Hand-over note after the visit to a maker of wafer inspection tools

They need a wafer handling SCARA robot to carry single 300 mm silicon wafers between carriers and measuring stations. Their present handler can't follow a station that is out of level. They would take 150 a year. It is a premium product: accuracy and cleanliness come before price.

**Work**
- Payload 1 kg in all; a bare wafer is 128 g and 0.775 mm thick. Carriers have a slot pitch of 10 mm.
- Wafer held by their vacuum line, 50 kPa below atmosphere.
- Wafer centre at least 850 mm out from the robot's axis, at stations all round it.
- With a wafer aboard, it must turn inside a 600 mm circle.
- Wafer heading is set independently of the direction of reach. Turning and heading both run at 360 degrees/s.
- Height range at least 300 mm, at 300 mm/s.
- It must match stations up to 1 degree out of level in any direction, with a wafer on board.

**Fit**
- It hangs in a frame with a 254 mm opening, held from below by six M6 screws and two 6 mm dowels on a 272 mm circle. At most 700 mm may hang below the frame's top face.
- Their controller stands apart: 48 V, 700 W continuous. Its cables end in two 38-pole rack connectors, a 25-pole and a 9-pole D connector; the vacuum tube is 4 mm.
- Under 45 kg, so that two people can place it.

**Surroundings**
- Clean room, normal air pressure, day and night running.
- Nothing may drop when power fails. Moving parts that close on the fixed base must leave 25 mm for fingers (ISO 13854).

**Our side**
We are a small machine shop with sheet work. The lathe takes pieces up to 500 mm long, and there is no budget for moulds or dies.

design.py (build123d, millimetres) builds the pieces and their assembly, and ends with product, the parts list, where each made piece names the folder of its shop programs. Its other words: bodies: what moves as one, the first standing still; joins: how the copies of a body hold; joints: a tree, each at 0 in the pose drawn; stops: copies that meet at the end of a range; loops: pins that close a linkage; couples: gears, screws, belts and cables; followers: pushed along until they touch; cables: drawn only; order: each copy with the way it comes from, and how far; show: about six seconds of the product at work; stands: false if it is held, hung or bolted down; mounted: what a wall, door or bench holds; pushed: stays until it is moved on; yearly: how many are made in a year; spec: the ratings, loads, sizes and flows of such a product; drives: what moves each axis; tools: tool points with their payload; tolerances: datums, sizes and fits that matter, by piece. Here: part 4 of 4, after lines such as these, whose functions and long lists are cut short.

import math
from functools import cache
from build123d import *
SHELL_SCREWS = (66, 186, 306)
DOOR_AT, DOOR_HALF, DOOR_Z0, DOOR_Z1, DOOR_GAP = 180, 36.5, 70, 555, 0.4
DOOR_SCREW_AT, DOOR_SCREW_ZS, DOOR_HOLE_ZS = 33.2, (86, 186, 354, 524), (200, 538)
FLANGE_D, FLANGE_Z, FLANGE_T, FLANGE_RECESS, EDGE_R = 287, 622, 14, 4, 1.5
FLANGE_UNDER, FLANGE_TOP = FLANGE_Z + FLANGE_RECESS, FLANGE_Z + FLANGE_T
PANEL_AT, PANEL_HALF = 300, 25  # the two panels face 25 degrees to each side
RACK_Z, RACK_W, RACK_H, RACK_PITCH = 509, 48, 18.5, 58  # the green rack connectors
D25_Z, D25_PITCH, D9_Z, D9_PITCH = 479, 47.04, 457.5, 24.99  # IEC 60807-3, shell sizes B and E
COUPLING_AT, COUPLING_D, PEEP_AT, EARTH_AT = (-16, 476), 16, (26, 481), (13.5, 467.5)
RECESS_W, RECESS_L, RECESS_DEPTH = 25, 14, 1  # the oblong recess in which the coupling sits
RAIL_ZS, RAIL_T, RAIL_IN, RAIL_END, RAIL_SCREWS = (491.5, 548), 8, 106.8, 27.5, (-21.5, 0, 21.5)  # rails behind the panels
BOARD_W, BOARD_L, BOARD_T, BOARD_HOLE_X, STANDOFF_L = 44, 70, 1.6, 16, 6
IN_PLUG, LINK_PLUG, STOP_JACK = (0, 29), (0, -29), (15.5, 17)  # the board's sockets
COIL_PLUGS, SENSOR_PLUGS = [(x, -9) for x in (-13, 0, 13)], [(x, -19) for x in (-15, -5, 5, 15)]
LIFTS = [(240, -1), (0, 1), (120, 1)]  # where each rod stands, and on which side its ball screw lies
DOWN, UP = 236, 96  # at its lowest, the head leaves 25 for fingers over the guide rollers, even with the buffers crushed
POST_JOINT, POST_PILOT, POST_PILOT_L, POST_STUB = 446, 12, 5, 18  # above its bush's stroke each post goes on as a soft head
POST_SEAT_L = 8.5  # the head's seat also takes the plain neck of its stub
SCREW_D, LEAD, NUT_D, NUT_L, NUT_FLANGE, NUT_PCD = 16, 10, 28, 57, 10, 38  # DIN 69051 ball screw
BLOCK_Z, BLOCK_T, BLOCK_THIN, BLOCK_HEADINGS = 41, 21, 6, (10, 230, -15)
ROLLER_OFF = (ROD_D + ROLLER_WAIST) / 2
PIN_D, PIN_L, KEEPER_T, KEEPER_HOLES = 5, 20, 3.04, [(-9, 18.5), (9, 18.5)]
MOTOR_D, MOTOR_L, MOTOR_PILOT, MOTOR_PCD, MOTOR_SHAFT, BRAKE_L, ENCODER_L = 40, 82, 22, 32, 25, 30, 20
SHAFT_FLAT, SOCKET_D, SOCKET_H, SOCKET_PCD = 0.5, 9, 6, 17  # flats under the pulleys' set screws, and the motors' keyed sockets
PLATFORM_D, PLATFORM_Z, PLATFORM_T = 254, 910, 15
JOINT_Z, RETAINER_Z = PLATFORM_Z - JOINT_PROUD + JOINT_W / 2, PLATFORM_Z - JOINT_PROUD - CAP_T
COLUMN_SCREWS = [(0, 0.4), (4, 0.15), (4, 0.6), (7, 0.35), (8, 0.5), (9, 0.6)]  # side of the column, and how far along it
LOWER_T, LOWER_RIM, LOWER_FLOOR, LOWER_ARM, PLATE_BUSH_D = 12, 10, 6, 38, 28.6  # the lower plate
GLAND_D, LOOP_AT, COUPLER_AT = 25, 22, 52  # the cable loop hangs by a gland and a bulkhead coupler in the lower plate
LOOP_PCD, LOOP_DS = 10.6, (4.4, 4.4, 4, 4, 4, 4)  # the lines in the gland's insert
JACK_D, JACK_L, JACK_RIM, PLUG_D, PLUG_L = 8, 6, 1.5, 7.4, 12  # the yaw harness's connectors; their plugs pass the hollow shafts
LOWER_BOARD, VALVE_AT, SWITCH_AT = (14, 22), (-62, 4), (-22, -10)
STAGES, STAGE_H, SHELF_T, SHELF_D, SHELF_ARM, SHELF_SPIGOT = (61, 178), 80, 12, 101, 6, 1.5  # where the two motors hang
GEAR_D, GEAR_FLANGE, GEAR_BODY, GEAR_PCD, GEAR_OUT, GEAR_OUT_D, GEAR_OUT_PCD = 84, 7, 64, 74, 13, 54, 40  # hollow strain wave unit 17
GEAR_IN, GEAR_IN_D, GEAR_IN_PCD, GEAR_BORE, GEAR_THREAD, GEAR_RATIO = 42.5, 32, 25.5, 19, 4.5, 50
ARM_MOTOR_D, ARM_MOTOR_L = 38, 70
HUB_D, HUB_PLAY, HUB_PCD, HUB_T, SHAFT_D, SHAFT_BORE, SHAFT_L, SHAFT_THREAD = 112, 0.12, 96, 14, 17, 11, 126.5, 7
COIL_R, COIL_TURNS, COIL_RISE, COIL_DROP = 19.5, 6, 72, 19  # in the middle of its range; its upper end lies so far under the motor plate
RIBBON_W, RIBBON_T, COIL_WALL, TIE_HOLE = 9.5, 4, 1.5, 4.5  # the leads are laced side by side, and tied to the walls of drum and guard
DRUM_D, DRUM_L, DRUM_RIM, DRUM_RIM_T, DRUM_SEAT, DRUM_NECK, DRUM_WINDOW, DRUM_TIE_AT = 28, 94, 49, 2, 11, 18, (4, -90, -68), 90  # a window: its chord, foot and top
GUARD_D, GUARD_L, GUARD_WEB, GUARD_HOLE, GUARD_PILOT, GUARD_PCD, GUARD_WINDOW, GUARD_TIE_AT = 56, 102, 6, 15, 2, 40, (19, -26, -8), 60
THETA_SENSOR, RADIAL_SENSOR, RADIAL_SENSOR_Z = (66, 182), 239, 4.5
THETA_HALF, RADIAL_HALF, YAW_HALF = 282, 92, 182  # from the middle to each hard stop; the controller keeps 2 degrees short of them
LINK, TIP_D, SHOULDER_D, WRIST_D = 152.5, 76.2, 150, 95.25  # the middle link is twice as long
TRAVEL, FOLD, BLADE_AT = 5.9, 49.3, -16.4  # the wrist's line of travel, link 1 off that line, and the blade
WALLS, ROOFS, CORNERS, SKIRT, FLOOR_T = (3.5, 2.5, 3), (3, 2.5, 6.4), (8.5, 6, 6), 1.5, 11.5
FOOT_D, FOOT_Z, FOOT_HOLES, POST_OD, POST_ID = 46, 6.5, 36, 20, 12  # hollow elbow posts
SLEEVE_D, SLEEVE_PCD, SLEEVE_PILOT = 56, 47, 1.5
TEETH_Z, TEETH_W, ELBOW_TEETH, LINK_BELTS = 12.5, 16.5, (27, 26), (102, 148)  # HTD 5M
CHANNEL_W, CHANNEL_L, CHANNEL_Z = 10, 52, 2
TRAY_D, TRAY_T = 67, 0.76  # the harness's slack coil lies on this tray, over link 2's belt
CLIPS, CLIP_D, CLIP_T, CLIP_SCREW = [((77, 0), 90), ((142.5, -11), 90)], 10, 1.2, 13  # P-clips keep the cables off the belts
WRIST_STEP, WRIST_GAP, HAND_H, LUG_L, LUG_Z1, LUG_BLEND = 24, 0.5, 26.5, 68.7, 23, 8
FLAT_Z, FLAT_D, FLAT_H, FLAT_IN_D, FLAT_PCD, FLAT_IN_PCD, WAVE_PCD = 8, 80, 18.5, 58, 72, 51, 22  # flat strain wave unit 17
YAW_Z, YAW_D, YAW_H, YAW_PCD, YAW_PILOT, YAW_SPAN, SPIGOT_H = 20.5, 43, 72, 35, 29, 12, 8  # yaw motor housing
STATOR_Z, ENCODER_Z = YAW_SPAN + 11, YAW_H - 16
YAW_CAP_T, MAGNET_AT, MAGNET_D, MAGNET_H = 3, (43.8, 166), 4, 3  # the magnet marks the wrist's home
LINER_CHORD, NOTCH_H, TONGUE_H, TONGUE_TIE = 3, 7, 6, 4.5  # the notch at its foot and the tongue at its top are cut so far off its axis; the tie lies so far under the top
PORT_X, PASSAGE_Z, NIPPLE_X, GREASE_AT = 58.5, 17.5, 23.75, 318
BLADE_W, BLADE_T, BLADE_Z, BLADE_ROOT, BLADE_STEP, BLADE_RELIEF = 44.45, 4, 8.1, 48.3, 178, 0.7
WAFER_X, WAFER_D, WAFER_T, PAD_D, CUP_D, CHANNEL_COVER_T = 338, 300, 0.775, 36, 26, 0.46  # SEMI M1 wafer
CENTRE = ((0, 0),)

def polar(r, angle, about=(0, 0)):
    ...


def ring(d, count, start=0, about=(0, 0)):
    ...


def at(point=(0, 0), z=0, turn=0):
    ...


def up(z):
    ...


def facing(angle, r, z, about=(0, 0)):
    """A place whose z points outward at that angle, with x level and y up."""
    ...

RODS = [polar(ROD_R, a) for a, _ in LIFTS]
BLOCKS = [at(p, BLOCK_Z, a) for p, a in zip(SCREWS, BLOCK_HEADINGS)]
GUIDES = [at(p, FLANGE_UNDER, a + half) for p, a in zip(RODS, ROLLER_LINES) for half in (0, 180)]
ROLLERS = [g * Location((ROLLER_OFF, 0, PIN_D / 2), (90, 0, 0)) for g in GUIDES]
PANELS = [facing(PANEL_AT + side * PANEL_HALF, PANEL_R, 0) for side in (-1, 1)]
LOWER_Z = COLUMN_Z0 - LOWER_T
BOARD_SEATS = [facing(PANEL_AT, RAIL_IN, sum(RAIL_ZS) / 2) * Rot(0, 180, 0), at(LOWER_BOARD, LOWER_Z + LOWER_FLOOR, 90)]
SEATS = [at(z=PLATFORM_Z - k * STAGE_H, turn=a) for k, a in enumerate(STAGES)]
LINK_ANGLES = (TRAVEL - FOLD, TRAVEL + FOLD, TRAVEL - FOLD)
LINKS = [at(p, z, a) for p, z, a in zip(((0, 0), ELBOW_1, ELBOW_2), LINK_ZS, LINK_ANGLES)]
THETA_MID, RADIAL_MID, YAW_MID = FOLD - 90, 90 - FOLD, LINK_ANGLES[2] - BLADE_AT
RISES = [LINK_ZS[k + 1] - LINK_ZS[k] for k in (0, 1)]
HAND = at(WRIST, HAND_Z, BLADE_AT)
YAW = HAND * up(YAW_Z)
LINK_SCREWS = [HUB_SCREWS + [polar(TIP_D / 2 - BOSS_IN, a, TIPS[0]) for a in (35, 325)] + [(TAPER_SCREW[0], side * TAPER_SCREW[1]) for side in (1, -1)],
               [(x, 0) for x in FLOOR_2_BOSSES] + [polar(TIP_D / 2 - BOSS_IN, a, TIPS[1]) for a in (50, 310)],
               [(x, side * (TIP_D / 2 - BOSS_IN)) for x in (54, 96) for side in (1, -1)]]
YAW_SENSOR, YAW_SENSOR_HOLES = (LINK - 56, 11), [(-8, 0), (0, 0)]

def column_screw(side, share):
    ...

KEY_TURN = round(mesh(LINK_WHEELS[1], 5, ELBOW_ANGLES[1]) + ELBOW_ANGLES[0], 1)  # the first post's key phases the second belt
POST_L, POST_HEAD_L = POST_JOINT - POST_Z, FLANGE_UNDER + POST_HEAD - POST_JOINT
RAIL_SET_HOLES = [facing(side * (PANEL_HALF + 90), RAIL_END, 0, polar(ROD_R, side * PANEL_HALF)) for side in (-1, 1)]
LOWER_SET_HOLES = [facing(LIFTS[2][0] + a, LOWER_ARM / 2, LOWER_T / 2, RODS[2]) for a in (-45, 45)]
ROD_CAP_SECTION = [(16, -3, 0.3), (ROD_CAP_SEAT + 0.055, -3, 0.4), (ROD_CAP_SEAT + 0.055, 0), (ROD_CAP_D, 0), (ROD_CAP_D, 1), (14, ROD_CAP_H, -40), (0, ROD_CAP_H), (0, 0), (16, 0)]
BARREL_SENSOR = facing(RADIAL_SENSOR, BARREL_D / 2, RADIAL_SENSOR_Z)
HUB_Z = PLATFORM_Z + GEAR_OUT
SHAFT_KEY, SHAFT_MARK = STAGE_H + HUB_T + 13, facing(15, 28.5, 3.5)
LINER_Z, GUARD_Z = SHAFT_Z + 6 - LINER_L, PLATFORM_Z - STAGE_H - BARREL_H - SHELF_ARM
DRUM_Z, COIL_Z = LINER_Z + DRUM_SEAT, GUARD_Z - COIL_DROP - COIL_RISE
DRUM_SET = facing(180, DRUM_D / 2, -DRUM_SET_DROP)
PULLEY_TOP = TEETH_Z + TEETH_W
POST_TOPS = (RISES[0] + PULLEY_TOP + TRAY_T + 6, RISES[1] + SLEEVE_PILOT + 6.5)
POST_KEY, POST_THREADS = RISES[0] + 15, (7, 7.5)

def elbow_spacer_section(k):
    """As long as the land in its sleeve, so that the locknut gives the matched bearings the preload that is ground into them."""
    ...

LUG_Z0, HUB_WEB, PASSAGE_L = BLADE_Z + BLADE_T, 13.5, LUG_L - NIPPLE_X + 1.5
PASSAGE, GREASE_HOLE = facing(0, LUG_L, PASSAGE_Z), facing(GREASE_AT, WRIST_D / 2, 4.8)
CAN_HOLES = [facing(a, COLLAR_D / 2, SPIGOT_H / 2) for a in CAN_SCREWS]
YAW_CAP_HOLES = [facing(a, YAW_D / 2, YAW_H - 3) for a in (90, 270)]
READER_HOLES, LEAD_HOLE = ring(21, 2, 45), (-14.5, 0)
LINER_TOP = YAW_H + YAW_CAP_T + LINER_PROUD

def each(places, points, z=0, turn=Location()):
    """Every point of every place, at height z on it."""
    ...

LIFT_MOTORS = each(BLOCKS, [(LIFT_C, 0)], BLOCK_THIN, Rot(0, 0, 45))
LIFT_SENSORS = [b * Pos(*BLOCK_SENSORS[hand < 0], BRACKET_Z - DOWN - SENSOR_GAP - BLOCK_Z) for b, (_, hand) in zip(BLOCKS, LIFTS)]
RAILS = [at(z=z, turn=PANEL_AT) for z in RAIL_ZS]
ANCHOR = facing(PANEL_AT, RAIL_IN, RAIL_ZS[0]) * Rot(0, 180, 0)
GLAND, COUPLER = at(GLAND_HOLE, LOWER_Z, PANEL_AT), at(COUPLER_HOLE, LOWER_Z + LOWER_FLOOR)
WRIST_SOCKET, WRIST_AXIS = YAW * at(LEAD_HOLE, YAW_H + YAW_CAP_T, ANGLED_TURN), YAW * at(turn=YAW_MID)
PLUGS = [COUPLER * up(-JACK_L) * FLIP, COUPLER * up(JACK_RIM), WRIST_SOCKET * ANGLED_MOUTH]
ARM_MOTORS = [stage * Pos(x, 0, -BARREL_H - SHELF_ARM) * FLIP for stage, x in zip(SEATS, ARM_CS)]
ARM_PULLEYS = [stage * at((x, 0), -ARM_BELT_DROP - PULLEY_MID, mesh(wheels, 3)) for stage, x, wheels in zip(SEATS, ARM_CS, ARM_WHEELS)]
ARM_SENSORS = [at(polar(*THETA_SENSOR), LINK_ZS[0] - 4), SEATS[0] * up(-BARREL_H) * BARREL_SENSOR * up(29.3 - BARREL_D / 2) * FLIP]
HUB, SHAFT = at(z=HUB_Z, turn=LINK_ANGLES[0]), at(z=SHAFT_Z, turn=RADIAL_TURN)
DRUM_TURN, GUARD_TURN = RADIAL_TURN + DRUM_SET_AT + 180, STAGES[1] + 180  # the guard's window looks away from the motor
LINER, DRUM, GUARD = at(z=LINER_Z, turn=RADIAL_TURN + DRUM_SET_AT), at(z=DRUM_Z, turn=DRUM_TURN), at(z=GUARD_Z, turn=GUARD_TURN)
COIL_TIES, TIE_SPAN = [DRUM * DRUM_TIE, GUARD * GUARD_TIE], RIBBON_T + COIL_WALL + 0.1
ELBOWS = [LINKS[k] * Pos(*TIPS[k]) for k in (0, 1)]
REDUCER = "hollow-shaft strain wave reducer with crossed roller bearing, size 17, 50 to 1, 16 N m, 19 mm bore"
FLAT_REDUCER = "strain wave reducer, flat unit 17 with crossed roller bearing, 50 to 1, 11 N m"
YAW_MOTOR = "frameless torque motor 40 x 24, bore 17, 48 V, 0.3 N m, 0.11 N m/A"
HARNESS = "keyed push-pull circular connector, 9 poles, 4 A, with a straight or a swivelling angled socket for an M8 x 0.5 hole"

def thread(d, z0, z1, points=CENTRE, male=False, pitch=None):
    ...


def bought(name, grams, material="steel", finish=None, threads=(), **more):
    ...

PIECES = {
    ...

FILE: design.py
    "Reducer housing": bought(REDUCER, 680), "Reducer output": bought(REDUCER, 200, threads=thread(3, GEAR_OUT, GEAR_OUT - GEAR_THREAD, ring(GEAR_OUT_PCD, 12))),
    "Reducer input shaft": bought(REDUCER, 120, threads=thread(3, -GEAR_IN, GEAR_THREAD - GEAR_IN, ring(GEAR_IN_PCD, 6))),
    "Shoulder locknut, thread lock": bought("shaft locknut KM3, M17 x 1", 13, threads=thread(17, 0, 5, pitch=1)),
    "Elbow locknut, thread lock": bought("shaft locknut KM4, M20 x 1", 19, threads=thread(20, 0, 6, pitch=1)),
    "Key": bought("parallel key DIN 6885 A 4 x 4 x 20", 2.4),
    "Yaw circular spline": bought(FLAT_REDUCER, 170, threads=thread(3, 0, 7, ring(FLAT_IN_PCD, 6, 30))), "Yaw flexspline": bought(FLAT_REDUCER, 220), "Yaw wave generator": bought(FLAT_REDUCER, 55),
    "Yaw motor stator": bought(YAW_MOTOR, 115), "Yaw motor windings": bought(YAW_MOTOR, 22, "copper"), "Yaw motor rotor": bought(YAW_MOTOR, 50),
    "Yaw motor leads": bought(YAW_MOTOR, 0.4, "copper", "green"),
    "Yaw encoder ring": bought("magnetic encoder ring 17 x 25 x 6", 9),
    "Yaw encoder reader": bought("encoder read head for a 25 mm magnetic ring, absolute, 5 V, with battery-backed turn count", 3, "plastic", "green plastic", thread(2.5, 3.2, 0, READER_HOLES)),
    "Loop gland": bought("brass cable gland M25 x 1.5 with a six-hole insert", 70, "brass", "chrome", thread(GLAND_D, 0, 8, male=True, pitch=1.5)),
    "Harness socket": bought(HARNESS, 2.5, "brass", "chrome", thread(JACK_D, 0, -JACK_L, male=True, pitch=0.5)), "Harness plug": bought(HARNESS, 2.5, "brass", "chrome"),
    "Angled socket": bought(HARNESS, 6, "brass", "chrome", thread(JACK_D, 0, -JACK_L, male=True, pitch=0.5)),
    **{name: bought("cable tie 3.6 x 140, nylon, 180 N", 0.5, "pa66", "white plastic", flexible=True) for name in ("Anchor tie", "Coil tie", "Liner tie")},
    "Cable clip": bought("nylon P-clip 10 mm, 10 wide, M4, black", 0.9, "pa6", "black plastic", flexible=True),

    "Vacuum nipple": bought("tube nipple 2.5 x 14", 0.3, "stainless steel"),
    "Wafer": bought("silicon wafer 300 mm, SEMI M1", 128, "silicon", "#a0a6b8 polished silicon", prop=True),
}
for name, planned in {"Post": thread(8, POST_L - POST_SEAT_L, POST_L - POST_STUB - 2), "Post head": thread(8, -POST_STUB, -POST_PILOT_L - 2, male=True),
                      "Radial shaft": thread(SHAFT_D, SHAFT_L, SHAFT_L - SHAFT_THREAD, male=True, pitch=1),
                      "Elbow 1 post": thread(POST_OD, POST_TOPS[0], POST_TOPS[0] - POST_THREADS[0], male=True, pitch=1),
                      "Elbow 2 post": thread(POST_OD, POST_TOPS[1], POST_TOPS[1] - POST_THREADS[1], male=True, pitch=1)}.items():
    PIECES[name]["threads"] = planned


def one(*names, k=1):
    return [f"{name}-{k}" for name in names]


def lot(name, count, k=1, after=0):
    """The k-th lot of so many copies."""
    return [f"{name}-{after + count * (k - 1) + n + 1}" for n in range(count)]


def bearing(name, k=1):
    return one(f"{name} bearing inner ring", f"{name} bearing outer ring", k=k)


def pulley(name, k):
    return one(name, f"{name} set screws", k=k)


def link_screws(k):
    return lot("Link screw", len(LINK_SCREWS[k - 1]), after=sum(len(s) for s in LINK_SCREWS[:k - 1]))


THREE, TWO, SIX = (1, 2, 3), (1, 2), range(1, 7)
ARM_AXES, ARM_BELT_COPIES = ("theta", "radial"), one("Theta belt", "Radial belt")
ON_FLOOR = ("Belt tension screw, thread lock", "Cable clip", "Clip washer", "Clip screw")
BRACKET_COPIES = lot("Nut bracket", 2) + one("Rear nut bracket")
BODIES = {
    "base": one("Base plate"),
    **{f"rod {k}": one("Lift rod", "Rod foot", "Rod foot screw", "Ball nut", "Linear ball bush", "Rod foot washer", "Rod head washer", "Rod screw, thread lock", "Spherical bearing ball", k=k)
       + [BRACKET_COPIES[k - 1]] + lot("Nut screw", 6, k) + lot("Tilt stop screw, thread lock", k > 1, k - 1) for k in THREE},
    **{f"screw {k}": one("Ball screw", "Screw spacer", "Screw locknut, thread lock", "Floating bearing inner ring", k=k) + lot("Fixed bearing inner ring", 2, k) + pulley("Screw pulley", k) for k in THREE},
    **{f"lift rotor {k}": one("Lift motor shaft", k=k) + pulley("Lift motor pulley", k) for k in THREE},
    **{f"roller {k}": one("Guide roller", k=k) for k in SIX},
    "platform": one("Platform", "Drive shelf", "Radial motor plate", "Theta belt", "Radial belt", "Coil guard") + one("Coil tie", k=2) + lot("Coil guard screw", 3)
    + [c for name, count in (("Spherical bearing race", 3), ("Joint retainer", 3), ("Retainer screw", 9), ("Rod cap", 3), ("Reducer housing", 2), ("Reducer screw", 24), ("Drive barrel", 2),
                               ("Barrel screw", 8), ("Arm motor", 2), ("Arm motor encoder", 2), ("Arm motor screw", 8), ("Arm home sensor", 2)) for c in lot(name, count)]
    + lot("Sensor nut", 2, after=3),
    **{f"{axis} input": one("Reducer input shaft", "Input pulley", k=k) + lot("Input pulley screw, thread lock", 6, k) for k, axis in zip(TWO, ARM_AXES)},
    **{f"{axis} rotor": one("Arm motor shaft", k=k) + pulley("Arm motor pulley", k) for k, axis in zip(TWO, ARM_AXES)},
    "radial shaft": one("Radial shaft", "Shoulder liner", "Shoulder bearing inner ring", "Shoulder pulley", "Shoulder locknut, thread lock", "Key") + one("Reducer output", k=2) + lot("Radial shaft screw", 12)
    + one("Coil drum", "Drum set screw, thread lock", "Coil tie"),
    "link 1": one("Link 1", "Link 1 floor", "Reducer output", "Shoulder hub", "Shoulder bearing outer ring", "Home flag screw", "Elbow 1 post", "Elbow 1 spacer", "Elbow pulley", "Elbow locknut, thread lock", "Link 1 belt",
                  "Radial stop pin", "Coil tray", *ON_FLOOR) + one("Key", k=2) + lot("Hub screw", 12) + lot("Shoulder screw", 8) + lot("Elbow post screw", 6) + lot("Elbow bearing inner ring", 2) + link_screws(1),
    "link 2": one("Link 2", "Link 2 floor", "Elbow 1 sleeve", "Elbow 2 post", "Elbow 2 spacer", "Link 2 belt") + one("Elbow locknut, thread lock", *ON_FLOOR, k=2) + lot("Elbow bearing outer ring", 2)
    + lot("Sleeve screw", 6) + lot("Elbow post screw", 6, 2) + lot("Elbow bearing inner ring", 2, 2) + link_screws(2),
    "link 3": one("Link 3", "Link 3 floor", "Elbow 2 sleeve", "Yaw circular spline", "Yaw home sensor", "Wrist liner", "Liner tie") + lot("Elbow bearing outer ring", 2, 2) + lot("Sleeve screw", 6, 2)
    + lot("Yaw sensor screw", 2) + lot("Circular spline screw", 6) + link_screws(3),
    "theta roller": one("Theta stop roller"), "yaw roller": one("Yaw stop roller"),
    "hand": one("Wrist hub", "Home magnet", "Yaw flexspline", "Yaw housing", "Yaw motor stator", "Yaw motor windings", "Yaw motor leads", "Yaw encoder reader", "Yaw cap", "Angled socket", "Motor can", "Vacuum nipple",
                "Passage plug, thread lock", "Blade O-ring", "Blade", "Channel cover", "Wafer") + lot("Flexspline screw", 8) + lot("Yaw housing screw", 4) + lot("Yaw bearing outer ring", 2)
    + lot("Yaw cap screw", 2) + lot("Reader screw", 2) + lot("Can set screw", 2) + lot("Blade screw", 4) + lot("Blade dowel", 2) + ["Harness plug-3"],
    "yaw rotor": one("Yaw shaft", "Yaw wave generator", "Yaw spacer", "Rotor spacer", "Yaw motor rotor", "Yaw encoder ring") + lot("Yaw bearing inner ring", 2) + lot("Wave generator screw, thread lock", 4),
}
BODIES["rod 3"] += (one("Lower plate", "Loop gland", "Harness socket", "Column cover", "Vacuum valve", "Vacuum switch") + one("Distribution board", k=2) + lot("Plate bush", 2) + lot("Plate set screw, thread lock", 2)
                    + lot("Harness plug", 2) + lot("Valve screw", 4) + lot("Column screw", 6) + lot("Standoff", 4, 2) + lot("Board screw", 4, 2))
JOINS = [*[["Shell-1", strip, "weld"] for strip in lot("Door strip", 2)],
         *[[f"Linear ball bush-{k}", name, "glue"] for k, name in zip(THREE, BRACKET_COPIES)],
         *[one("Lower buffer", "Lower stop rod", k=k) + ["press"] for k in THREE],
         *[[pin, "Wrist hub-1", "press"] for pin in lot("Blade dowel", 2)], one("Radial stop pin", "Link 1 floor") + ["press"], one("Shoulder pulley", "Radial shaft") + ["press"],
         *[[plug, "Base plate-1", "press"] for plug in lot("Hatch plug", 3)],
         *[[bush, "Lower plate-1", "press"] for bush in lot("Plate bush", 2)],
         *[[cap, "Platform-1", "press"] for cap in lot("Rod cap", 3)],
         *[one("Floating bearing inner ring", "Ball screw", k=k) + ["press"] for k in THREE],  # a k5 journal, drawn at its nominal size
         one("Shoulder liner", "Radial shaft") + ["glue"], one("Wrist liner", "Link 3 floor") + ["glue"], one("Yaw motor stator", "Yaw housing") + ["glue"],
         one("Yaw motor rotor", "Yaw shaft") + ["glue"], one("Yaw encoder ring", "Yaw shaft") + ["glue"], one("Channel cover", "Blade") + ["glue"],
         one("Yaw bearing outer ring", "Yaw housing") + ["press"], *[one(f"{plug} connector insert", f"{plug} connector shell") + ["crimp"] for plug in ("Signal", "Service")],
         *[[tie, "Cable anchor-1", "tie"] for tie in lot("Anchor tie", 2)], ["Coil tie-1", "Coil drum-1", "tie"], ["Coil tie-2", "Coil guard-1", "tie"], one("Liner tie", "Wrist liner") + ["tie"],
         one("Home magnet", "Wrist hub") + ["glue"], one("Vacuum nipple", "Wrist hub") + ["glue"],
         one("Wafer", "Blade") + ["rests"]]  # the vacuum also holds it down, with 80 N

UP_Z, DOWN_Z, TILT = [0, 0, 1], [0, 0, -1], 1.5


def point(place, *offset):
    return [round(v, 3) for v in (place * Pos(*offset or (0, 0, 0))).position]


def way(place, sense=1):
    return [round(sense * v, 5) for v in Plane(place).z_dir]


def hinge(name, on, moves, place, *limits):
    return {"name": name, "type": "hinge", "on": on, "moves": moves, "at": point(place), "axis": way(place), **({"range": [round(v, 1) for v in limits]} if limits else {})}


ENDS = {name: (middle - half, middle + half) for name, middle, half in (("theta", THETA_MID, THETA_HALF), ("radial", RADIAL_MID, RADIAL_HALF), ("yaw", YAW_MID, YAW_HALF))}
MEETING = {"theta": one("Theta stop roller", "Platform"), "radial": one("Shoulder pulley", "Radial stop pin"), "yaw": one("Yaw stop roller", "Link 3")}
JOINTS = [
    # each rod has the whole stroke, but none can lead the third by more than ROD_LEAD: there the brackets' tails or the tilt stop screws meet
    *[{"name": f"Z{k}", "type": "slide", "on": "base", "moves": f"rod {k}", "at": [*rod, FLANGE_UNDER], "axis": UP_Z, "range": [-DOWN, UP]} for k, rod in zip(THREE, RODS)],
    {"name": "tip", "type": "ball", "on": "rod 3", "moves": "platform", "at": [*RODS[2], JOINT_Z], "axis": UP_Z, "range": [-TILT, TILT]},
    hinge("theta", "platform", "link 1", LINKS[0], *ENDS["theta"]),
    hinge("theta roller", "platform", "theta roller", at(z=HUB_Z), *[end / 2 for end in ENDS["theta"]]),
    hinge("radial", "link 1", "radial shaft", LINKS[0], *ENDS["radial"]),
    hinge("elbow 1", "link 1", "link 2", LINKS[1]), hinge("elbow 2", "link 2", "link 3", LINKS[2]),
    hinge("yaw", "link 3", "hand", HAND, *ENDS["yaw"]),
    hinge("yaw roller", "link 3", "yaw roller", HAND, *[end / 2 for end in ENDS["yaw"]]),
    hinge("yaw rotor", "hand", "yaw rotor", YAW),
    *[hinge(f"screw {k}", "base", f"screw {k}", block) for k, block in zip(THREE, BLOCKS)],
    *[hinge(f"lift rotor {k}", "base", f"lift rotor {k}", motor) for k, motor in zip(THREE, LIFT_MOTORS)],
    *[hinge(f"roller {k}", "base", f"roller {k}", roller) for k, roller in zip(SIX, ROLLERS)],
    *[hinge(f"{axis} input", "platform", f"{axis} input", stage * up(-GEAR_IN)) for axis, stage in zip(ARM_AXES, SEATS)],
    *[hinge(f"{axis} rotor", "platform", f"{axis} rotor", wheel) for axis, wheel in zip(ARM_AXES, ARM_PULLEYS)],
]
COUPLES = [
    *[{"follows": f"screw {k}", "drive": f"Z{k}", "ratio": -360 / LEAD, "between": one("Ball screw", "Ball nut", k=k), "unit": True} for k in THREE],
    *[{"follows": f"lift rotor {k}", "drive": f"screw {k}", "between": one("Lift motor pulley", "Screw pulley", k=k), "belt": f"Lift belt-{k}"} for k in THREE],
    *[{"follows": f"roller {k}", "drive": f"Z{(k + 1) // 2}", "between": [f"Guide roller-{k}", f"Lift rod-{(k + 1) // 2}"], "friction": True} for k in SIX],
    # both reducers stand on the platform, so the radial reducer's input follows the sum of theta and radial
    *[{"follows": f"{axis} input", "drive": axis, "ratio": -GEAR_RATIO, "between": one("Reducer input shaft", "Reducer output", k=k), "unit": True} for k, axis in zip(TWO, ARM_AXES)],
    *[{"follows": f"{axis} rotor", "drive": f"{axis} input", "between": one("Arm motor pulley", "Input pulley", k=k), "belt": ARM_BELT_COPIES[k - 1]} for k, axis in zip(TWO, ARM_AXES)],
    {"follows": "elbow 1", "drive": "radial", "ratio": 2, "between": one("Elbow 1 sleeve", "Shoulder pulley"), "belt": "Link 1 belt-1"},
    {"follows": "elbow 2", "drive": "elbow 1", "ratio": -1, "between": one("Elbow 2 sleeve", "Elbow pulley"), "belt": "Link 2 belt-1"},
    {"follows": "yaw rotor", "drive": "yaw", "ratio": -GEAR_RATIO - 1, "between": one("Yaw wave generator", "Yaw flexspline"), "unit": True},
]
DRIVES = [*[{"joint": f"Z{k}", "by": one("Lift motor", "Lift motor shaft", k=k), "rated": 430, "peak": 950, "speed": 300, "brake": True} for k in THREE],
          {"joint": "theta", "by": one("Arm motor", "Arm motor shaft"), "rated": 14, "peak": 34, "speed": 360},
          {"joint": "radial", "by": one("Arm motor", "Arm motor shaft", k=2), "rated": 14, "peak": 25, "speed": 360, "with": "theta"},  # its amplifier holds the peak to what link 1's belt bears
          {"joint": "yaw", "by": one("Yaw motor stator", "Yaw motor rotor"), "rated": 3.5, "peak": 10, "speed": 360}]


def put(what, source=UP_Z, travel=100):
    return {"put": what, "from": source, "travel": travel}


def under(what, travel=100):
    return put(what, DOWN_Z, travel)


def across(names, places, travel=20):
    """Each comes in along the z of its place."""
    return [put([name], way(place), travel) for name, place in zip(names, places)]


def group(name, steps, source=UP_Z, travel=100):
    return [{"group": name, "steps": steps}, put([f"@{name}"], source, travel)]


def first(what):
    return {"put": what}


def wound(name):  # the belts are endless: each is slipped over its pulleys while slack, and then tensioned
    return {"put": [name], "in_place": "wound"}


def drive_block_steps(k):
    return group(f"lift drive {k}", [
        first(one("Drive block", k=k)), put(bearing("Fixed", 2 * k)), put(bearing("Fixed", 2 * k - 1)), put(one("Bearing cap", k=k)), put(lot("Bearing cap screw", 4, k)),
        put(one("Ball screw", "Ball nut", k=k)), put(bearing("Floating", k)), under(one("Screw spacer", k=k)), under(one("Screw locknut, thread lock", k=k)), under(pulley("Screw pulley", k)),
        put(one("Lift motor", "Lift motor shaft", "Lift motor brake", "Lift motor encoder", k=k)), under(lot("Lift motor screw", 4, k)), under(pulley("Lift motor pulley", k)),
        wound(f"Lift belt-{k}"), put(one("Lift home sensor", k=k)), put(one("Sensor nut", k=k))])


def rod_steps(k):
    return group(f"rod {k}", [first([BRACKET_COPIES[k - 1]]), under(one("Linear ball bush", k=k)), put(one("Rod foot", k=k)), put(one("Lift rod", k=k)),
                              under(one("Rod foot washer", k=k)), under(one("Rod foot screw", k=k))], travel=350)


def connector_steps():
    left, right = way(PANELS[0]), way(PANELS[1])
    return group("connectors", [
        first(one("Power panel")), put(lot("Connector rail", 2), way(PANELS[0], -1)), put(lot("Panel screw", 6), left), put(one("Vacuum panel"), right), put(lot("Panel screw", 3, after=6), right),
        put(one("Rack connector"), left), put(lot("Connector screw", 2), left), put(one("Rack connector", k=2), right), put(lot("Connector screw", 2, 2), right),
        put(one("Signal connector shell", "Signal connector insert"), left), put(one("Service connector shell", "Service connector insert"), left), put(lot("Jack post", 4), left),
        put(one("Vacuum coupling", "Earth screw"), right), put(one("Coupling nut"), way(PANELS[1], -1), 20),
        *[put(names, way(ANCHOR)) for names in (one("Cable anchor"), lot("Anchor screw", 2), lot("Standoff", 4), one("Distribution board"), lot("Board screw", 4))],
        {"put": lot("Anchor tie", 2), "in_place": "tied"}], travel=500)


def stage_steps(k):
    """What hangs under a reducer: its pulley, barrel, belt, shelf and motor."""
    guard = [under(one("Coil guard")), put(lot("Coil guard screw", 3))] * (k == 2)
    return [under(one("Input pulley", k=k)), under(lot("Input pulley screw, thread lock", 6, k)), under(one("Drive barrel", k=k), 150), wound(ARM_BELT_COPIES[k - 1]),
            *group(f"shelf {k}", [first(one(("Drive shelf", "Radial motor plate")[k - 1])), under(one("Arm motor", "Arm motor shaft", "Arm motor encoder", k=k)), put(lot("Arm motor screw", 4, k)),
                                  put(pulley("Arm motor pulley", k)), *guard], DOWN_Z, 150),
            under(lot("Barrel screw", 4, k))]


def elbow_steps(k):
    """A link's floor with the post and sleeve that stand on it."""
    return [first(one(f"Link {k} floor")), put(one(f"Elbow {k} post")), under(lot("Elbow post screw", 6, k)),
            *group(f"sleeve {k}", [first(one(f"Elbow {k} sleeve")), under(bearing("Elbow", 2 * k - 1)), put(one(f"Elbow {k} spacer")), put(bearing("Elbow", 2 * k))], travel=120),
            under(one("Belt tension screw, thread lock", k=k)),
            *[put(one(name, k=k)) for name in ("Cable clip", "Clip washer", "Clip screw")]]


def reducer(k):
    return one("Reducer housing", "Reducer output", "Reducer input shaft", k=k)


WRIST_STEPS = [
    first(one("Wrist hub")), under(one("Home magnet")), under(lot("Blade dowel", 2)), put(one("Vacuum nipple")), *across(one("Passage plug, thread lock"), [HAND * PASSAGE]),
    *group("yaw motor", [first(one("Yaw housing")), under(bearing("Yaw")), put(one("Yaw spacer")), put(bearing("Yaw", 2)), under(one("Yaw shaft")), put(one("Rotor spacer")),
                         put(one("Yaw motor stator", "Yaw motor windings", "Yaw motor leads", "Yaw motor rotor")), put(one("Yaw encoder ring")),
                         *group("yaw cap", [first(one("Yaw cap")), put(one("Angled socket")), under(one("Yaw encoder reader")), put(lot("Reader screw", 2))], travel=120),
                         *across(lot("Yaw cap screw", 2), [YAW * hole for hole in YAW_CAP_HOLES])]),
    under(lot("Yaw housing screw", 4)), under(one("Yaw circular spline", "Yaw flexspline", "Yaw wave generator")), under(lot("Flexspline screw", 8)), under(lot("Wave generator screw, thread lock", 4)),
    under(one("Blade O-ring")), *group("blade", [first(one("Blade")), under(one("Channel cover"))], DOWN_Z), under(lot("Blade screw", 4))]
HEAD_STEPS = [
    first(one("Platform")), *[under(one("Spherical bearing ball", "Spherical bearing race", k=k)) for k in THREE], under(lot("Joint retainer", 3)), under(lot("Retainer screw", 9)),
    under(one("Arm home sensor")), under(one("Sensor nut", k=4)), under(reducer(1)), under(lot("Reducer screw", 12)), *stage_steps(1),
    *group("radial shaft", [first(reducer(2)), put(one("Radial shaft")), put(lot("Radial shaft screw", 12)), under(one("Shoulder liner"))], DOWN_Z, 150),
    under(lot("Reducer screw", 12, 2)), *across(["Arm home sensor-2", "Sensor nut-5"], [SEATS[0] * BARREL_SENSOR] * 2, 40),
    put(one("Theta stop roller")), put(one("Shoulder hub")), put(lot("Hub screw", 12)), put(bearing("Shoulder")), *across(one("Key"), [SHAFT * facing(0, 0, 0)]),
    *group("link 1 floor", elbow_steps(1) + [under(one("Home flag screw")), put(one("Radial stop pin"))]), put(lot("Shoulder screw", 8)), put(one("Shoulder pulley")), put(one("Shoulder locknut, thread lock")),
    wound("Link 1 belt-1"), put(one("Link 1"), travel=120), under(link_screws(1), 40), *stage_steps(2),
    under(one("Coil drum"), 120), *across(one("Drum set screw, thread lock"), [DRUM * DRUM_SET], 30), {"put": lot("Coil tie", 2), "in_place": "tied"},
    *across(one("Key", k=2), [ELBOWS[0] * facing(KEY_TURN, 0, 0)]), *group("link 2 floor", elbow_steps(2) + [put(one("Elbow locknut, thread lock", k=2))]), put(lot("Sleeve screw", 6)),
    put(one("Elbow pulley")), wound("Link 2 belt-1"), put(one("Coil tray")), put(one("Elbow locknut, thread lock")), put(one("Link 2")), under(link_screws(2), 30),
    put(one("Link 3 floor")), put(lot("Sleeve screw", 6, 2)), put(one("Yaw home sensor")), put(lot("Yaw sensor screw", 2)), put(one("Link 3")), under(link_screws(3), 30),
    put(one("Wrist liner")), put(one("Yaw stop roller")), *group("wrist", WRIST_STEPS, travel=130), under(lot("Circular spline screw", 6)), {"put": one("Liner tie"), "in_place": "tied"},
    *across(one("Harness plug", k=3), PLUGS[2:]), put(one("Motor can"), travel=130), *across(lot("Can set screw", 2), [HAND * hole for hole in CAN_HOLES])]
FLANGE_STEPS = [
    first(one("Flange")), *[step for k in SIX for step in group(f"roller {k}", [first(one("Guide roller", "Guide roller race", k=k)), *across(one("Roller pin", k=k), ROLLERS[k - 1:])], DOWN_Z)],
    under(lot("Roller keeper", 6)), under(lot("Keeper screw", 12)), under(lot("Roller preload screw, thread lock", 6)),
    under(lot("Top housing", 3)), put(lot("Top housing screw", 9)), under(one("Stay stud, thread lock")), under(one("Stay")),
    under(lot("Upper stop rod", 3)), put(lot("Stop rod screw", 3, 2)), under(lot("Buffer", 3))]
ASIDE = [[*polar(25, a), 0] for a, _ in LIFTS]
ORDER = [
    first(one("Base plate")), put(lot("Block spacer", 12)), *[step for k in THREE for step in drive_block_steps(k)],
    *[put([name]) for name in lot("Long block screw", 6) + lot("Short block screw", 6)], under(lot("Hatch plug", 3), 20),
    put(lot("Post", 3)), under(lot("Post screw", 3)), put(lot("Lower stop rod", 3)), under(lot("Stop rod screw", 3)), put(lot("Lower buffer", 3)),
    *[step for k in (2, 3, 1) for step in rod_steps(k)], put(lot("Tilt stop screw, thread lock", 2)), put(lot("Post head", 3)), *[under([name], 40) for name in lot("Nut screw", 18)],
    *connector_steps(), *across(lot("Rail set screw", 4), [r * h for r in RAILS for h in RAIL_SET_HOLES]),
    *group("column", [first(one("Lower plate")), put(lot("Plate bush", 2)), under(one("Loop gland")), put(one("Harness socket")), under(one("Harness plug")), put(one("Harness plug", k=2)),
                      put(lot("Standoff", 4, 2)), put(one("Distribution board", k=2)), put(lot("Board screw", 4, 2)),
                      put(one("Vacuum valve", "Vacuum switch")), put(lot("Valve screw", 4)), put(one("Column cover")),
                      *across(lot("Column screw", 6), [column_screw(*s) for s in COLUMN_SCREWS])], travel=480),
    *across(lot("Plate set screw, thread lock", 2), LOWER_SET_HOLES),
    *group("shell", [first(one("Shell")), *across(lot("Door strip", 2), [facing(DOOR_AT + side * DOOR_HALF + 180, 0, 0) for side in (-1, 1)])], travel=950),
    *across(lot("Shell screw", 3), [facing(a, 0, 0) for a in SHELL_SCREWS]),
    *group("flange", FLANGE_STEPS, travel=920), put(lot("Post screw", 3, 2)), under(one("Post screw", k=7)),
    *group("head", HEAD_STEPS, travel=300),
    *[{"put": [f"Rod head washer-{k}"], "path": [[0, 0, 8], aside]} for k, aside in zip(THREE, ASIDE)], put(lot("Rod screw, thread lock", 3), travel=30),
    *[{"put": [f"Rod cap-{k}"], "path": [[0, 0, 3.4], aside]} for k, aside in zip(THREE, ASIDE)],
    put(one("Door"), way(facing(DOOR_AT, 0, 0))), *across(lot("Door screw", 8), [facing(DOOR_AT + side * DOOR_SCREW_AT, 0, 0) for side in (-1, 1) for _ in DOOR_SCREW_ZS]),
    put(one("Wafer"))]


def cable(d, *legs, finish="black rubber"):
    """A run through legs (body, place, points), with each corner bent at a little over three diameters. A point given as a Vector is no corner: it lies on a curve."""
    corners = [(body, (place * Pos(*p)).position) for body, place, *points in legs for p in points]
    curved = [isinstance(p, Vector) for _, _, *points in legs for p in points]
    runs = [(b - a).normalized() for (_, a), (_, b) in zip(corners, corners[1:])]
    through = [(*corners[0], runs[0])]
    for k, ((body, p), a, b) in enumerate(zip(corners[1:], runs, runs[1:]), 1):
        back = 3.1 * d * math.tan(math.radians(a.get_angle(b)) / 2)
        if curved[k]:
            through.append((body, p, (corners[k + 1][1] - corners[k - 1][1]).normalized()))
        else:
            through += [(body, p - a * back, a), (body, p + b * back, b)] if back > 0.3 else [(body, p, b)]
    through.append((*corners[-1], runs[-1]))
    return {"d": d, "finish": finish, "through": [[body, [round(v, 2) for v in p], [round(v, 3) for v in t]] for body, p, t in through]}


DUCT, WORLD = at(turn=PANEL_AT), Location()  # between the two front brackets, the cables have the whole height of the base
BOARDS = each(BOARD_SEATS, CENTRE, STANDOFF_L + BOARD_T)
POWER_LANES = [(u, v) for u in (90.5, 86) for v in (-19, -14.5, -10)]
SIGNAL_LANES = [(u, v) for u in (90.5, 86) for v in (19, 14.5, 10)]
LOOP_LANES = ring(LOOP_PCD, len(LOOP_DS))
LOOP_BOTTOM, OVER_MOTORS, OVER_FLOOR, TO_ANCHOR = 323, 203, 20, 12.5
# The lift motors' leads pass under the loop's lowest reach, each at a level of its own, and rise beside their motors: power, encoder and brake
UNDER_LOOP, LEAD_STEP, GATE = 165, 5, 72
RISERS = [[(47, -24), (46, -43), (59, -36)], [(58, 32), (48, 43), (48, 22)], [(-7, 7), (-12, -8), (-6, -1)]]
SENSOR_WAYS = [[(20, -72), (-40, -80)], [(54, -60), (68, -30), (100, 8)], [(12, -30), (10, 30), (-25, 72)]]
# Yaw harness, vacuum tube and sensor lead: diameter, place across the floors' channels, and place in the slack coils (outward, up)
ARM_LANES = [(3.8, -0.35, 0, 2), (3.2, 3.15, 0.3, 5.5), (2.5, -3.5, -2.6, 5.2)]
COIL = [(29 + 0.6 * k, 265 + 45 * k) for k in range(9)]  # a full turn, which winds up and opens like a clock spring as the elbow turns
SLACK_R, SLACK_Z, SLACK_RISE, SLACK_AT, SLACK_LAY = 46, 574, 2.5, 30, 5  # the head's nine leads lie in a loose coil, three by three, in the column's foot
COIL_AT, COIL_STEP, COIL_EASE, COIL_LEVEL, IN_DRUM, OFF_GUARD = DRUM_TURN + DRUM_TIE_AT, 20, 180, 120, 66, 20  # the theta coil's ends, in degrees; its ways in and out
COIL_END = 360 * COIL_TURNS + (GUARD_TURN + GUARD_TIE_AT - COIL_AT) % 360  # from the drum's tie to the guard's
WRIST_COIL_R, WRIST_PITCH, WRIST_TURNS, WRIST_RISE, WRIST_EASES = 17.5, 10, 3, 33, (80, 180, 55)  # the wrist coil; the degrees in which it spreads, rises and runs out
WRIST_LANES = [(-1.6, -60, 23), (1.9, 35, NIPPLE_X)]  # harness and tube: place across the ribbon, and the hand's angle and the radius at which each leaves the coil


def from_rack(k, n, down_to):
    """From the back of a green connector, past the board and through a tie, into its lane of the duct."""
    lane, z = (POWER_LANES, SIGNAL_LANES)[k][n], RACK_Z + (0, 5)[n // 3]
    return [("base", PANELS[k], ((-1) ** k * (17 - 2.5 * (n % 3)), z, -10.5)), ("base", DUCT, (*lane, z), (*lane, 487)), tied(lane, down_to)]


def tied(lane, down_to):
    return ("base", DUCT, *[(lane[0] + TO_ANCHOR, lane[1], z) for z in (464, down_to)])


def from_board(k, plug, out=14):
    return (("base", "rod 3")[k], BOARDS[k], (*plug, 2), (*plug, out))


def down_the_duct(plug, n, down_to):
    """From a socket of the base's board to the foot of the duct."""
    return [from_board(0, plug, 12), ("base", DUCT, (88, -plug[0] * 0.6, 478), (95 + 3 * (n // 3), 3 * (n % 3 - 1), 462),
                                      (104 + 4 * (n // 3), 4 * (n % 3 - 1), 430), (104 + 4 * (n // 3), 4 * (n % 3 - 1), down_to))]


def to_socket(body, motor, length, sockets, n, out):
    """Into the n-th socket on a motor's encoder."""
    return (body, motor, *[(*ring(SOCKET_PCD, sockets)[n], length + ENCODER_L + z) for z in (out, 1)])


def under_loop(k, n):
    return UNDER_LOOP - LEAD_STEP * (3 * n + k)


def to_lift_motor(k, n, over):
    """From the foot of the duct, inward between the front brackets, up beside the motor and over into its socket."""
    low, riser = under_loop(k, n), RISERS[k][n]
    return [("base", DUCT, (GATE, riser[1] / 4, low), (*riser, low), (*riser, over)),
            to_socket("base", LIFT_MOTORS[k], MOTOR_L + BRAKE_L, 3, n, over - BLOCK_Z - BLOCK_THIN - MOTOR_L - BRAKE_L - ENCODER_L)]


def to_arm_motor(k, n):
    return to_socket("platform", ARM_MOTORS[k], ARM_MOTOR_L, 2, n, 45)


def loop(n, rise=45):
    """From the foot of the hanging loop up through the gland."""
    return ("rod 3", GLAND, (*LOOP_LANES[n], LOOP_BOTTOM - LOWER_Z), (*LOOP_LANES[n], rise))


def slack(n):
    """A turn and a quarter, which pays out so that the head is plugged and unplugged while it hangs over the column. It takes no rotation."""
    r, z = SLACK_R + SLACK_LAY * (n % 3 - 1), SLACK_Z + SLACK_LAY * (n // 3)
    return ("rod 3", WORLD, *[(*polar(r, SLACK_AT + 45 * k), z + SLACK_RISE * k) for k in range(11)])


def coil(n, hand, floor, over):
    """Over a post's rounded mouth, and outward in a spiral that lies on that floor."""
    _, y, out, high = ARM_LANES[n]
    return [(1.5, y, over), (-23 - out, y, over), (-23 - out, -hand * 20, floor + high), *[(*polar(r + out, hand * a), floor + high) for r, a in COIL]]


def on_ribbon(a):
    """The middle of the theta coil's ribbon, so many degrees on from the drum's tie; before the tie it comes down inside the drum in one turn."""
    def near(angle, within):
        return math.cos(math.pi / 2 * min(angle / within, 1)) ** 2

    drum, guard = [d / 2 + RIBBON_T / 2 + 0.1 for d in (DRUM_D, GUARD_D)]
    if a < 0:
        return Vector(*polar(drum * near(-a, 360), COIL_AT + a), COIL_Z + IN_DRUM * (a / 360) ** 2)
    r = COIL_R + (drum - COIL_R) * near(a, COIL_EASE) + (guard - COIL_R) * near(COIL_END - a, COIL_EASE)
    return Vector(*polar(r, COIL_AT + a), COIL_Z + COIL_RISE * min(a / (COIL_END - COIL_LEVEL), 1))


def theta_coil(n):
    """Up beside the guard, through its tie and window, six turns down round the drum, and through the drum's tie and window up into the liner.
    The drum turns by theta and radial together, 374 degrees each way to both hard stops: the coil closes and opens by so much, clear of drum and guard."""
    y, count = ARM_LANES[n][1], round(COIL_END / COIL_STEP)
    angles = [COIL_END * k / count for k in range(count, 0, -1)] + list(range(0, -361, -COIL_STEP))
    points = [on_ribbon(a) + Vector(polar(1, COIL_AT + a)).cross(on_ribbon(a + COIL_STEP / 2) - on_ribbon(a - COIL_STEP / 2)).normalized() * y for a in angles]
    beside = [(OFF_GUARD + spread * y, z, RIBBON_T / 2 + 0.1) for spread, z in ((4, COIL_DROP - GUARD_L), (1.2, y))]
    return [("platform", COIL_TIES[1], *beside), ("platform", WORLD, *points[:count // 2]), ("radial shaft", WORLD, *points[count // 2:]), ("radial shaft", at(turn=COIL_AT), (0, y, LINER_Z))]


def up_the_arm(n):
    """Through the theta coil, the radial shaft, both hollow elbow posts and the links, with a slack coil over each post."""
    y, low, clip, aside = ARM_LANES[n][1], CHANNEL_Z + 2.2, FLOOR_T + CLIP_T + CLIP_D / 2, ARM_LANES[n][1] + CLIPS[1][0][1]
    tray = PULLEY_TOP + TRAY_T
    return [*theta_coil(n),
            ("link 1", LINKS[0], (0, y, 55), (44, y, 55), (62, y, clip), (95, y, clip), (113, y, low), (LINK + 1.5, y, low), (LINK + 1.5, y, 30)),
            ("link 2", LINKS[1], (1.5, y, -15), *coil(n, 1, tray, tray + 8.6), (45, aside - 8, 35), (66, aside, 35), (120, aside, clip), (243, aside, clip), (255, y, 15), (269, y, low),
             (2 * LINK + 1.5, y, low), (2 * LINK + 1.5, y, 22)),
            ("link 3", LINKS[2], (1.5, y, -10), *coil(n, -1, FLOOR_T, 16), (45, y + 14, 16))]


def into_the_wrist(n):
    """Under the reducer, up the liner and through its tie, on to the can's roof, and clockwise down in a coil, which closes and opens as the hand turns."""
    y, leaves, out = WRIST_LANES[n]
    spread, rise, run_out = WRIST_EASES
    end = 360 * WRIST_TURNS + YAW_MID - leaves

    def middle(a):
        inside = math.exp(-(a / spread) ** 2)
        r = WRIST_COIL_R * (1 - inside) + (out - WRIST_COIL_R) * math.exp(-((end - a) / run_out) ** 2)
        return Vector(*polar(r, -a, (LINER_CHORD * inside, 0)), LINER_TOP + WRIST_RISE * (1 - max(1 - a / rise, 0) ** 2) - WRIST_PITCH * a / 360)

    count = round(end / COIL_STEP)
    points = [middle(a) + (middle(a + 1) - middle(a - 1)).cross(Vector(polar(1, -a))).normalized() * y for a in [end * k / count for k in range(count + 1)]]
    return [("link 3", LINKS[2], (70, y, 16), (95, y, 16), (109.5, y, CHANNEL_Z + 2.2), (LINK + 1.5, y, CHANNEL_Z + 2.2)),
            ("link 3", WRIST_AXIS, (LINER_CHORD, y, YAW_H), *points[:count // 2]), ("hand", WRIST_AXIS, *points[count // 2:])]


def to_base_board(d, x, z, plug):
    """From the back of a D connector, past the flat of the post, to a socket of the board."""
    high = sum(RAIL_ZS) / 2 + plug[1]
    return cable(d, ("base", PANELS[0], (x, z, -9)), ("base", DUCT, (86, -plug[0], z), (86, -plug[0], high - 12), (RAIL_IN - STANDOFF_L - BOARD_T - 2, -plug[0], high)), finish="grey rubber")

# Supply, from a controller in its own cabinet. Its stop button brakes all six axes under power (stop category 1), then cuts the 48 V on two channels and shorts the windings:
#   48 V, 15 A (35 A peak): six servo amplifiers, through the first green connector (8.5 A a pole), 0.5 mm2 cores.
#     Lift motors 1 to 3: 3.8 A, held to 8.5 A peak. Theta: 3.2 A, 7.7 A peak. Radial: 3.2 A, held to 5.8 A peak, which is 25 N m. A cable each.
#     Yaw: 2.7 A, held to 3.5 A peak; the reducer's own drag takes up to 0.19 of the motor's 0.3 N m. Its harness is nine loose PTFE cores in a braid:
#     three of 0.25 mm2 for the phases, and six of 0.05 mm2 for the absolute encoder, which also commutates. It unplugs at the lower plate and on the yaw cap.
#   5 V, 0.5 A, and the battery of the turn counts: the five servo motors' encoders, through the second green connector, a cable each.
#     If a turn count is lost, the axis creeps to its hard stop before it looks for its home mark.
#   24 V, 1.5 A: through the 25-pole connector to the base's board, and on through the loop to the column's board.
#     Base's board: three brakes, 0.3 A each, on its coil outputs; three lift home sensors on its inputs. The brakes' 24 V passes through the stop loop
#     on the 9-pole connector, so that they fall when it opens, whatever the controller does. Nothing lifts a brake but its amplifier, once it holds the load.
#     Column's board: a link in place of the stop loop; vacuum valve, 0.07 A, on a coil output that is live only to let the wafer go; theta, radial and yaw home sensors
#     and the vacuum switch on its inputs.
#   Vacuum, 50 kPa: coupling, loop, valve, switch, then 3.2 mm tube through the arm to the nipple on the wrist hub.
#   The yaw harness, the yaw sensor's lead and the polyurethane tube are robot grades, for continuous flexing and 360 degrees a metre of torsion each way.
#     They are tied and clipped without twist in the middle of both ranges; between the drum and link 1's clip they twist by the radial axis alone.
#     In the wrist they lie still up to the liner's tie; beyond it harness and tube are laced one over the other, and their coil bends as the hand turns.
CABLES = [
    *[cable(4.4, *from_rack(0, k, under_loop(k, 0)), *to_lift_motor(k, 0, OVER_MOTORS)) for k in range(3)],
    *[cable(4, *from_rack(1, k, under_loop(k, 1)), *to_lift_motor(k, 1, OVER_MOTORS + 5), finish="grey rubber") for k in range(3)],
    *[cable(2.5, *down_the_duct(COIL_PLUGS[k], k, under_loop(k, 2)), *to_lift_motor(k, 2, OVER_MOTORS - 5)) for k in range(3)],
    *[cable(2.5, *down_the_duct(SENSOR_PLUGS[k], k + 3, OVER_FLOOR), ("base", WORLD, *[(*p, OVER_FLOOR) for p in SENSOR_WAYS[k]]),
            ("base", LIFT_SENSORS[k], (0, 0, OVER_FLOOR - LIFT_SENSORS[k].position.Z), (0, 0, -45))) for k in range(3)],
    to_base_board(5, 14, D25_Z, IN_PLUG), to_base_board(3, 4, D9_Z, STOP_JACK),
    *[cable(LOOP_DS[k], *from_rack(0, k + 3, LOOP_BOTTOM), loop(k), slack(n), to_arm_motor(k, 0)) for k, n in enumerate((8, 4))],
    *[cable(LOOP_DS[k + 2], *from_rack(1, k + 3, LOOP_BOTTOM), loop(k + 2), slack(n), to_arm_motor(k, 1), finish="grey rubber") for k, n in enumerate((7, 0))],
    cable(5, *from_rack(0, 5, LOOP_BOTTOM), ("rod 3", PLUGS[0], (0, 0, LOWER_Z - LOOP_BOTTOM), (0, 0, PLUG_L))),
    cable(ARM_LANES[0][0], ("rod 3", PLUGS[1], (0, 0, PLUG_L), (0, 0, 45)), slack(6), *up_the_arm(0), *into_the_wrist(0),
          ("hand", PLUGS[2], (0, 0, PLUG_L + 12.5), (0, 0, PLUG_L))),
    cable(2.4, ("hand", YAW, (-16.3, 0, STATOR_Z + 27.6), (-16.3, 0, YAW_H + YAW_CAP_T - JACK_L))),  # the phases and the encoder's lead, to the socket in the cap
    cable(1.2, ("hand", YAW, (-12.5, 0, YAW_H - 6), (-12.5, 0, YAW_H + YAW_CAP_T - JACK_L)), finish="grey rubber"),
    cable(LOOP_DS[4], ("base", BOARDS[0], (*LINK_PLUG, 2)), ("base", DUCT, (86, 4, 482)), tied(SIGNAL_LANES[5], LOOP_BOTTOM), loop(4, 55),
          ("rod 3", BOARDS[1], (*IN_PLUG, 55 - LOWER_FLOOR - STANDOFF_L - BOARD_T), (*IN_PLUG, 2)), finish="grey rubber"),
    cable(2.5, from_board(1, COIL_PLUGS[0], 50), ("rod 3", at(VALVE_AT, LOWER_Z + LOWER_FLOOR), (0, 0, 58), (0, 0, 41))),
    cable(2.5, from_board(1, SENSOR_PLUGS[3], 38), ("rod 3", at(SWITCH_AT, LOWER_Z + LOWER_FLOOR), (0, 4, 46), (0, 4, 29))),
    cable(2.5, from_board(1, SENSOR_PLUGS[0], 30), slack(5), ("platform", WORLD, (-104, 4, 640), (-104, 4, 830)), ("platform", ARM_SENSORS[0], (0, 0, -55), (0, 0, -30))),
    cable(2.5, from_board(1, SENSOR_PLUGS[1], 30), slack(1), ("platform", at(turn=STAGES[0] + RADIAL_SENSOR), (45, 0, 648), (69, 0, 700)), ("platform", ARM_SENSORS[1], (0, 0, -39.7), (0, 0, -30))),
    cable(ARM_LANES[2][0], from_board(1, SENSOR_PLUGS[2], 30), slack(2), *up_the_arm(2), ("link 3", LINKS[2], (62, YAW_SENSOR[1], 14.5), (YAW_SENSOR[0] - 14, YAW_SENSOR[1], 14.5))),
    cable(LOOP_DS[5], ("base", PANELS[1], (*COUPLING_AT, -15 - RECESS_DEPTH)), ("base", DUCT, (82.5, 17, COUPLING_AT[1]), (90, 14, 440), (90, 14, LOOP_BOTTOM)), loop(5, 75),
          ("rod 3", at(VALVE_AT, LOWER_Z + LOWER_FLOOR), (-10, 0, 69), (-10, 0, 28)), finish="blue plastic"),
    cable(3.2, ("rod 3", at(VALVE_AT, LOWER_Z + LOWER_FLOOR), (10, 0, 28), (10, 0, 52)), ("rod 3", at(SWITCH_AT, LOWER_Z + LOWER_FLOOR), (-2.5, -3, 52), (-2.5, -3, 29)), finish="blue plastic"),
    cable(ARM_LANES[1][0], ("rod 3", at(SWITCH_AT, LOWER_Z + LOWER_FLOOR), (2.5, -3, 29), (2.5, -3, 65)), slack(3), *up_the_arm(1), *into_the_wrist(1),
          ("hand", YAW, (NIPPLE_X, 0, 87), (NIPPLE_X, 0, HAND_H + SPIGOT_H + 8 - YAW_Z)), finish="blue plastic"),
]


def pose(z, turn, fold, heading, tilt=0):
    """Joint values for a height, a line of travel, link 1's angle off that line, the blade's heading and rod 2's lead over the others."""
    theta = turn - fold - LINK_ANGLES[0]
    return {"Z1": z, "Z2": z + tilt, "Z3": z, "theta": round(theta, 1), "radial": round(fold - FOLD, 1), "yaw": round(heading - BLADE_AT - theta, 1)}


product = {
    "name": "Six-axis wafer handling SCARA robot",
    "yearly": 150,
    "pieces": PIECES,
    "bodies": BODIES,
    "joins": JOINS,
    "joints": JOINTS,
    "loops": [{"between": ["platform", f"rod {k}"], "type": "ball", "at": [*RODS[k - 1], JOINT_Z], "axis": UP_Z} for k in TWO],
    "couples": COUPLES,
    "stops": [*[{"joint": f"Z{k}", "at": end, "between": [name, f"{buffer}-{k}"]} for k, name in zip(THREE, BRACKET_COPIES) for end, buffer in ((-DOWN, "Lower buffer"), (UP, "Buffer"))],
              *[{"joint": name, "at": round(end, 1), "between": pair} for name, pair in MEETING.items() for end in ENDS[name]]],
    "followers": [{"joint": "theta roller", "between": one("Theta stop roller", "Shoulder hub"), "pushed": True}, {"joint": "yaw roller", "between": one("Yaw stop roller", "Wrist hub"), "pushed": True}],
    "drives": DRIVES,
    "tools": [{"on": "Blade-1", "at": point(HAND, WAFER_X, 0, LUG_Z0), "payload_kg": 1}],
    "cables": CABLES,
    "order": ORDER,
    "show": [{"move": pose(0, 0, 80, 0), "seconds": 1},  # draws the wafer in
             {"move": pose(-200, -80, 80, -80), "seconds": 1.5},  # turns and sinks to the next station
             {"move": pose(-200, -80, 20, -80, 2), "seconds": 1.2},  # reaches in, tipped to match the station
             {"move": pose(-208, -80, 20, -80), "seconds": 0.5},
             {"move": pose(-208, -80, 75, -80), "seconds": 1},
             {"move": pose(0, TRAVEL, FOLD, BLADE_AT), "seconds": 1.5}],
    "tolerances": {"Flange": {"features": [{"at": point(up(-FLANGE_Z) * guide, ROLLER_OFF + PIN_D / 2, 8, PIN_D / 2), "place": 0.025} for guide in GUIDES[::2]]},  # the fixed rollers place the rods
                   # each spacer is paired with a sleeve by measure, and is as long as its land within 0.005, or the matched bearings lose their preload
                   **{f"Elbow {k + 1} spacer": {"datums": [[11, 0, 0]], "features": [{"at": [11, 0, elbow_spacer_section(k)[-1][1]], "place": 0.012}]} for k in (0, 1)},
                   **{f"Elbow {k + 1} sleeve": {"datums": [[15, 0, TEETH_Z + 7]], "features": [{"at": [15, 0, RISES[k] + SLEEVE_PILOT - 7], "place": 0.012},
                                                *[{"at": [0, 0, z], "size": "JS6"} for z in (TEETH_Z + 3, RISES[k] - 2)]]} for k in (0, 1)},
                   **{f"Elbow {k + 1} post": {"features": [{"at": [0, POST_OD / 2, TEETH_Z + 3], "size": "js6"}]} for k in (0, 1)},
                   "Radial shaft": {"features": [{"at": [0, SHAFT_D / 2, SHAFT_KEY], "size": "js6"}]}, "Shoulder pulley": {"features": [{"at": [0, 0, TEETH_Z], "size": "JS6"}]},
                   "Platform": {"features": [{"at": [*rod, PLATFORM_T - 2], "size": "H6"} for rod in RODS]},
                   "Rod cap": {"features": [{"at": [ROD_CAP_SECTION[1][0] / 2, 0, -1.5], "size": "js6"}]}},
    "stands": False,
    "mounted": ["Flange-1"],
    "spec": {"grams": 36000, "volts": 48, "watts": 700,
             "flows": [{"of": "air", "bar": -0.5, "in": point(HAND, WAFER_X, 0, BLADE_Z + 2.5), "out": point(HAND, NIPPLE_X, 0, HAND_H + SPIGOT_H + 7), "bore": 1}]},
}
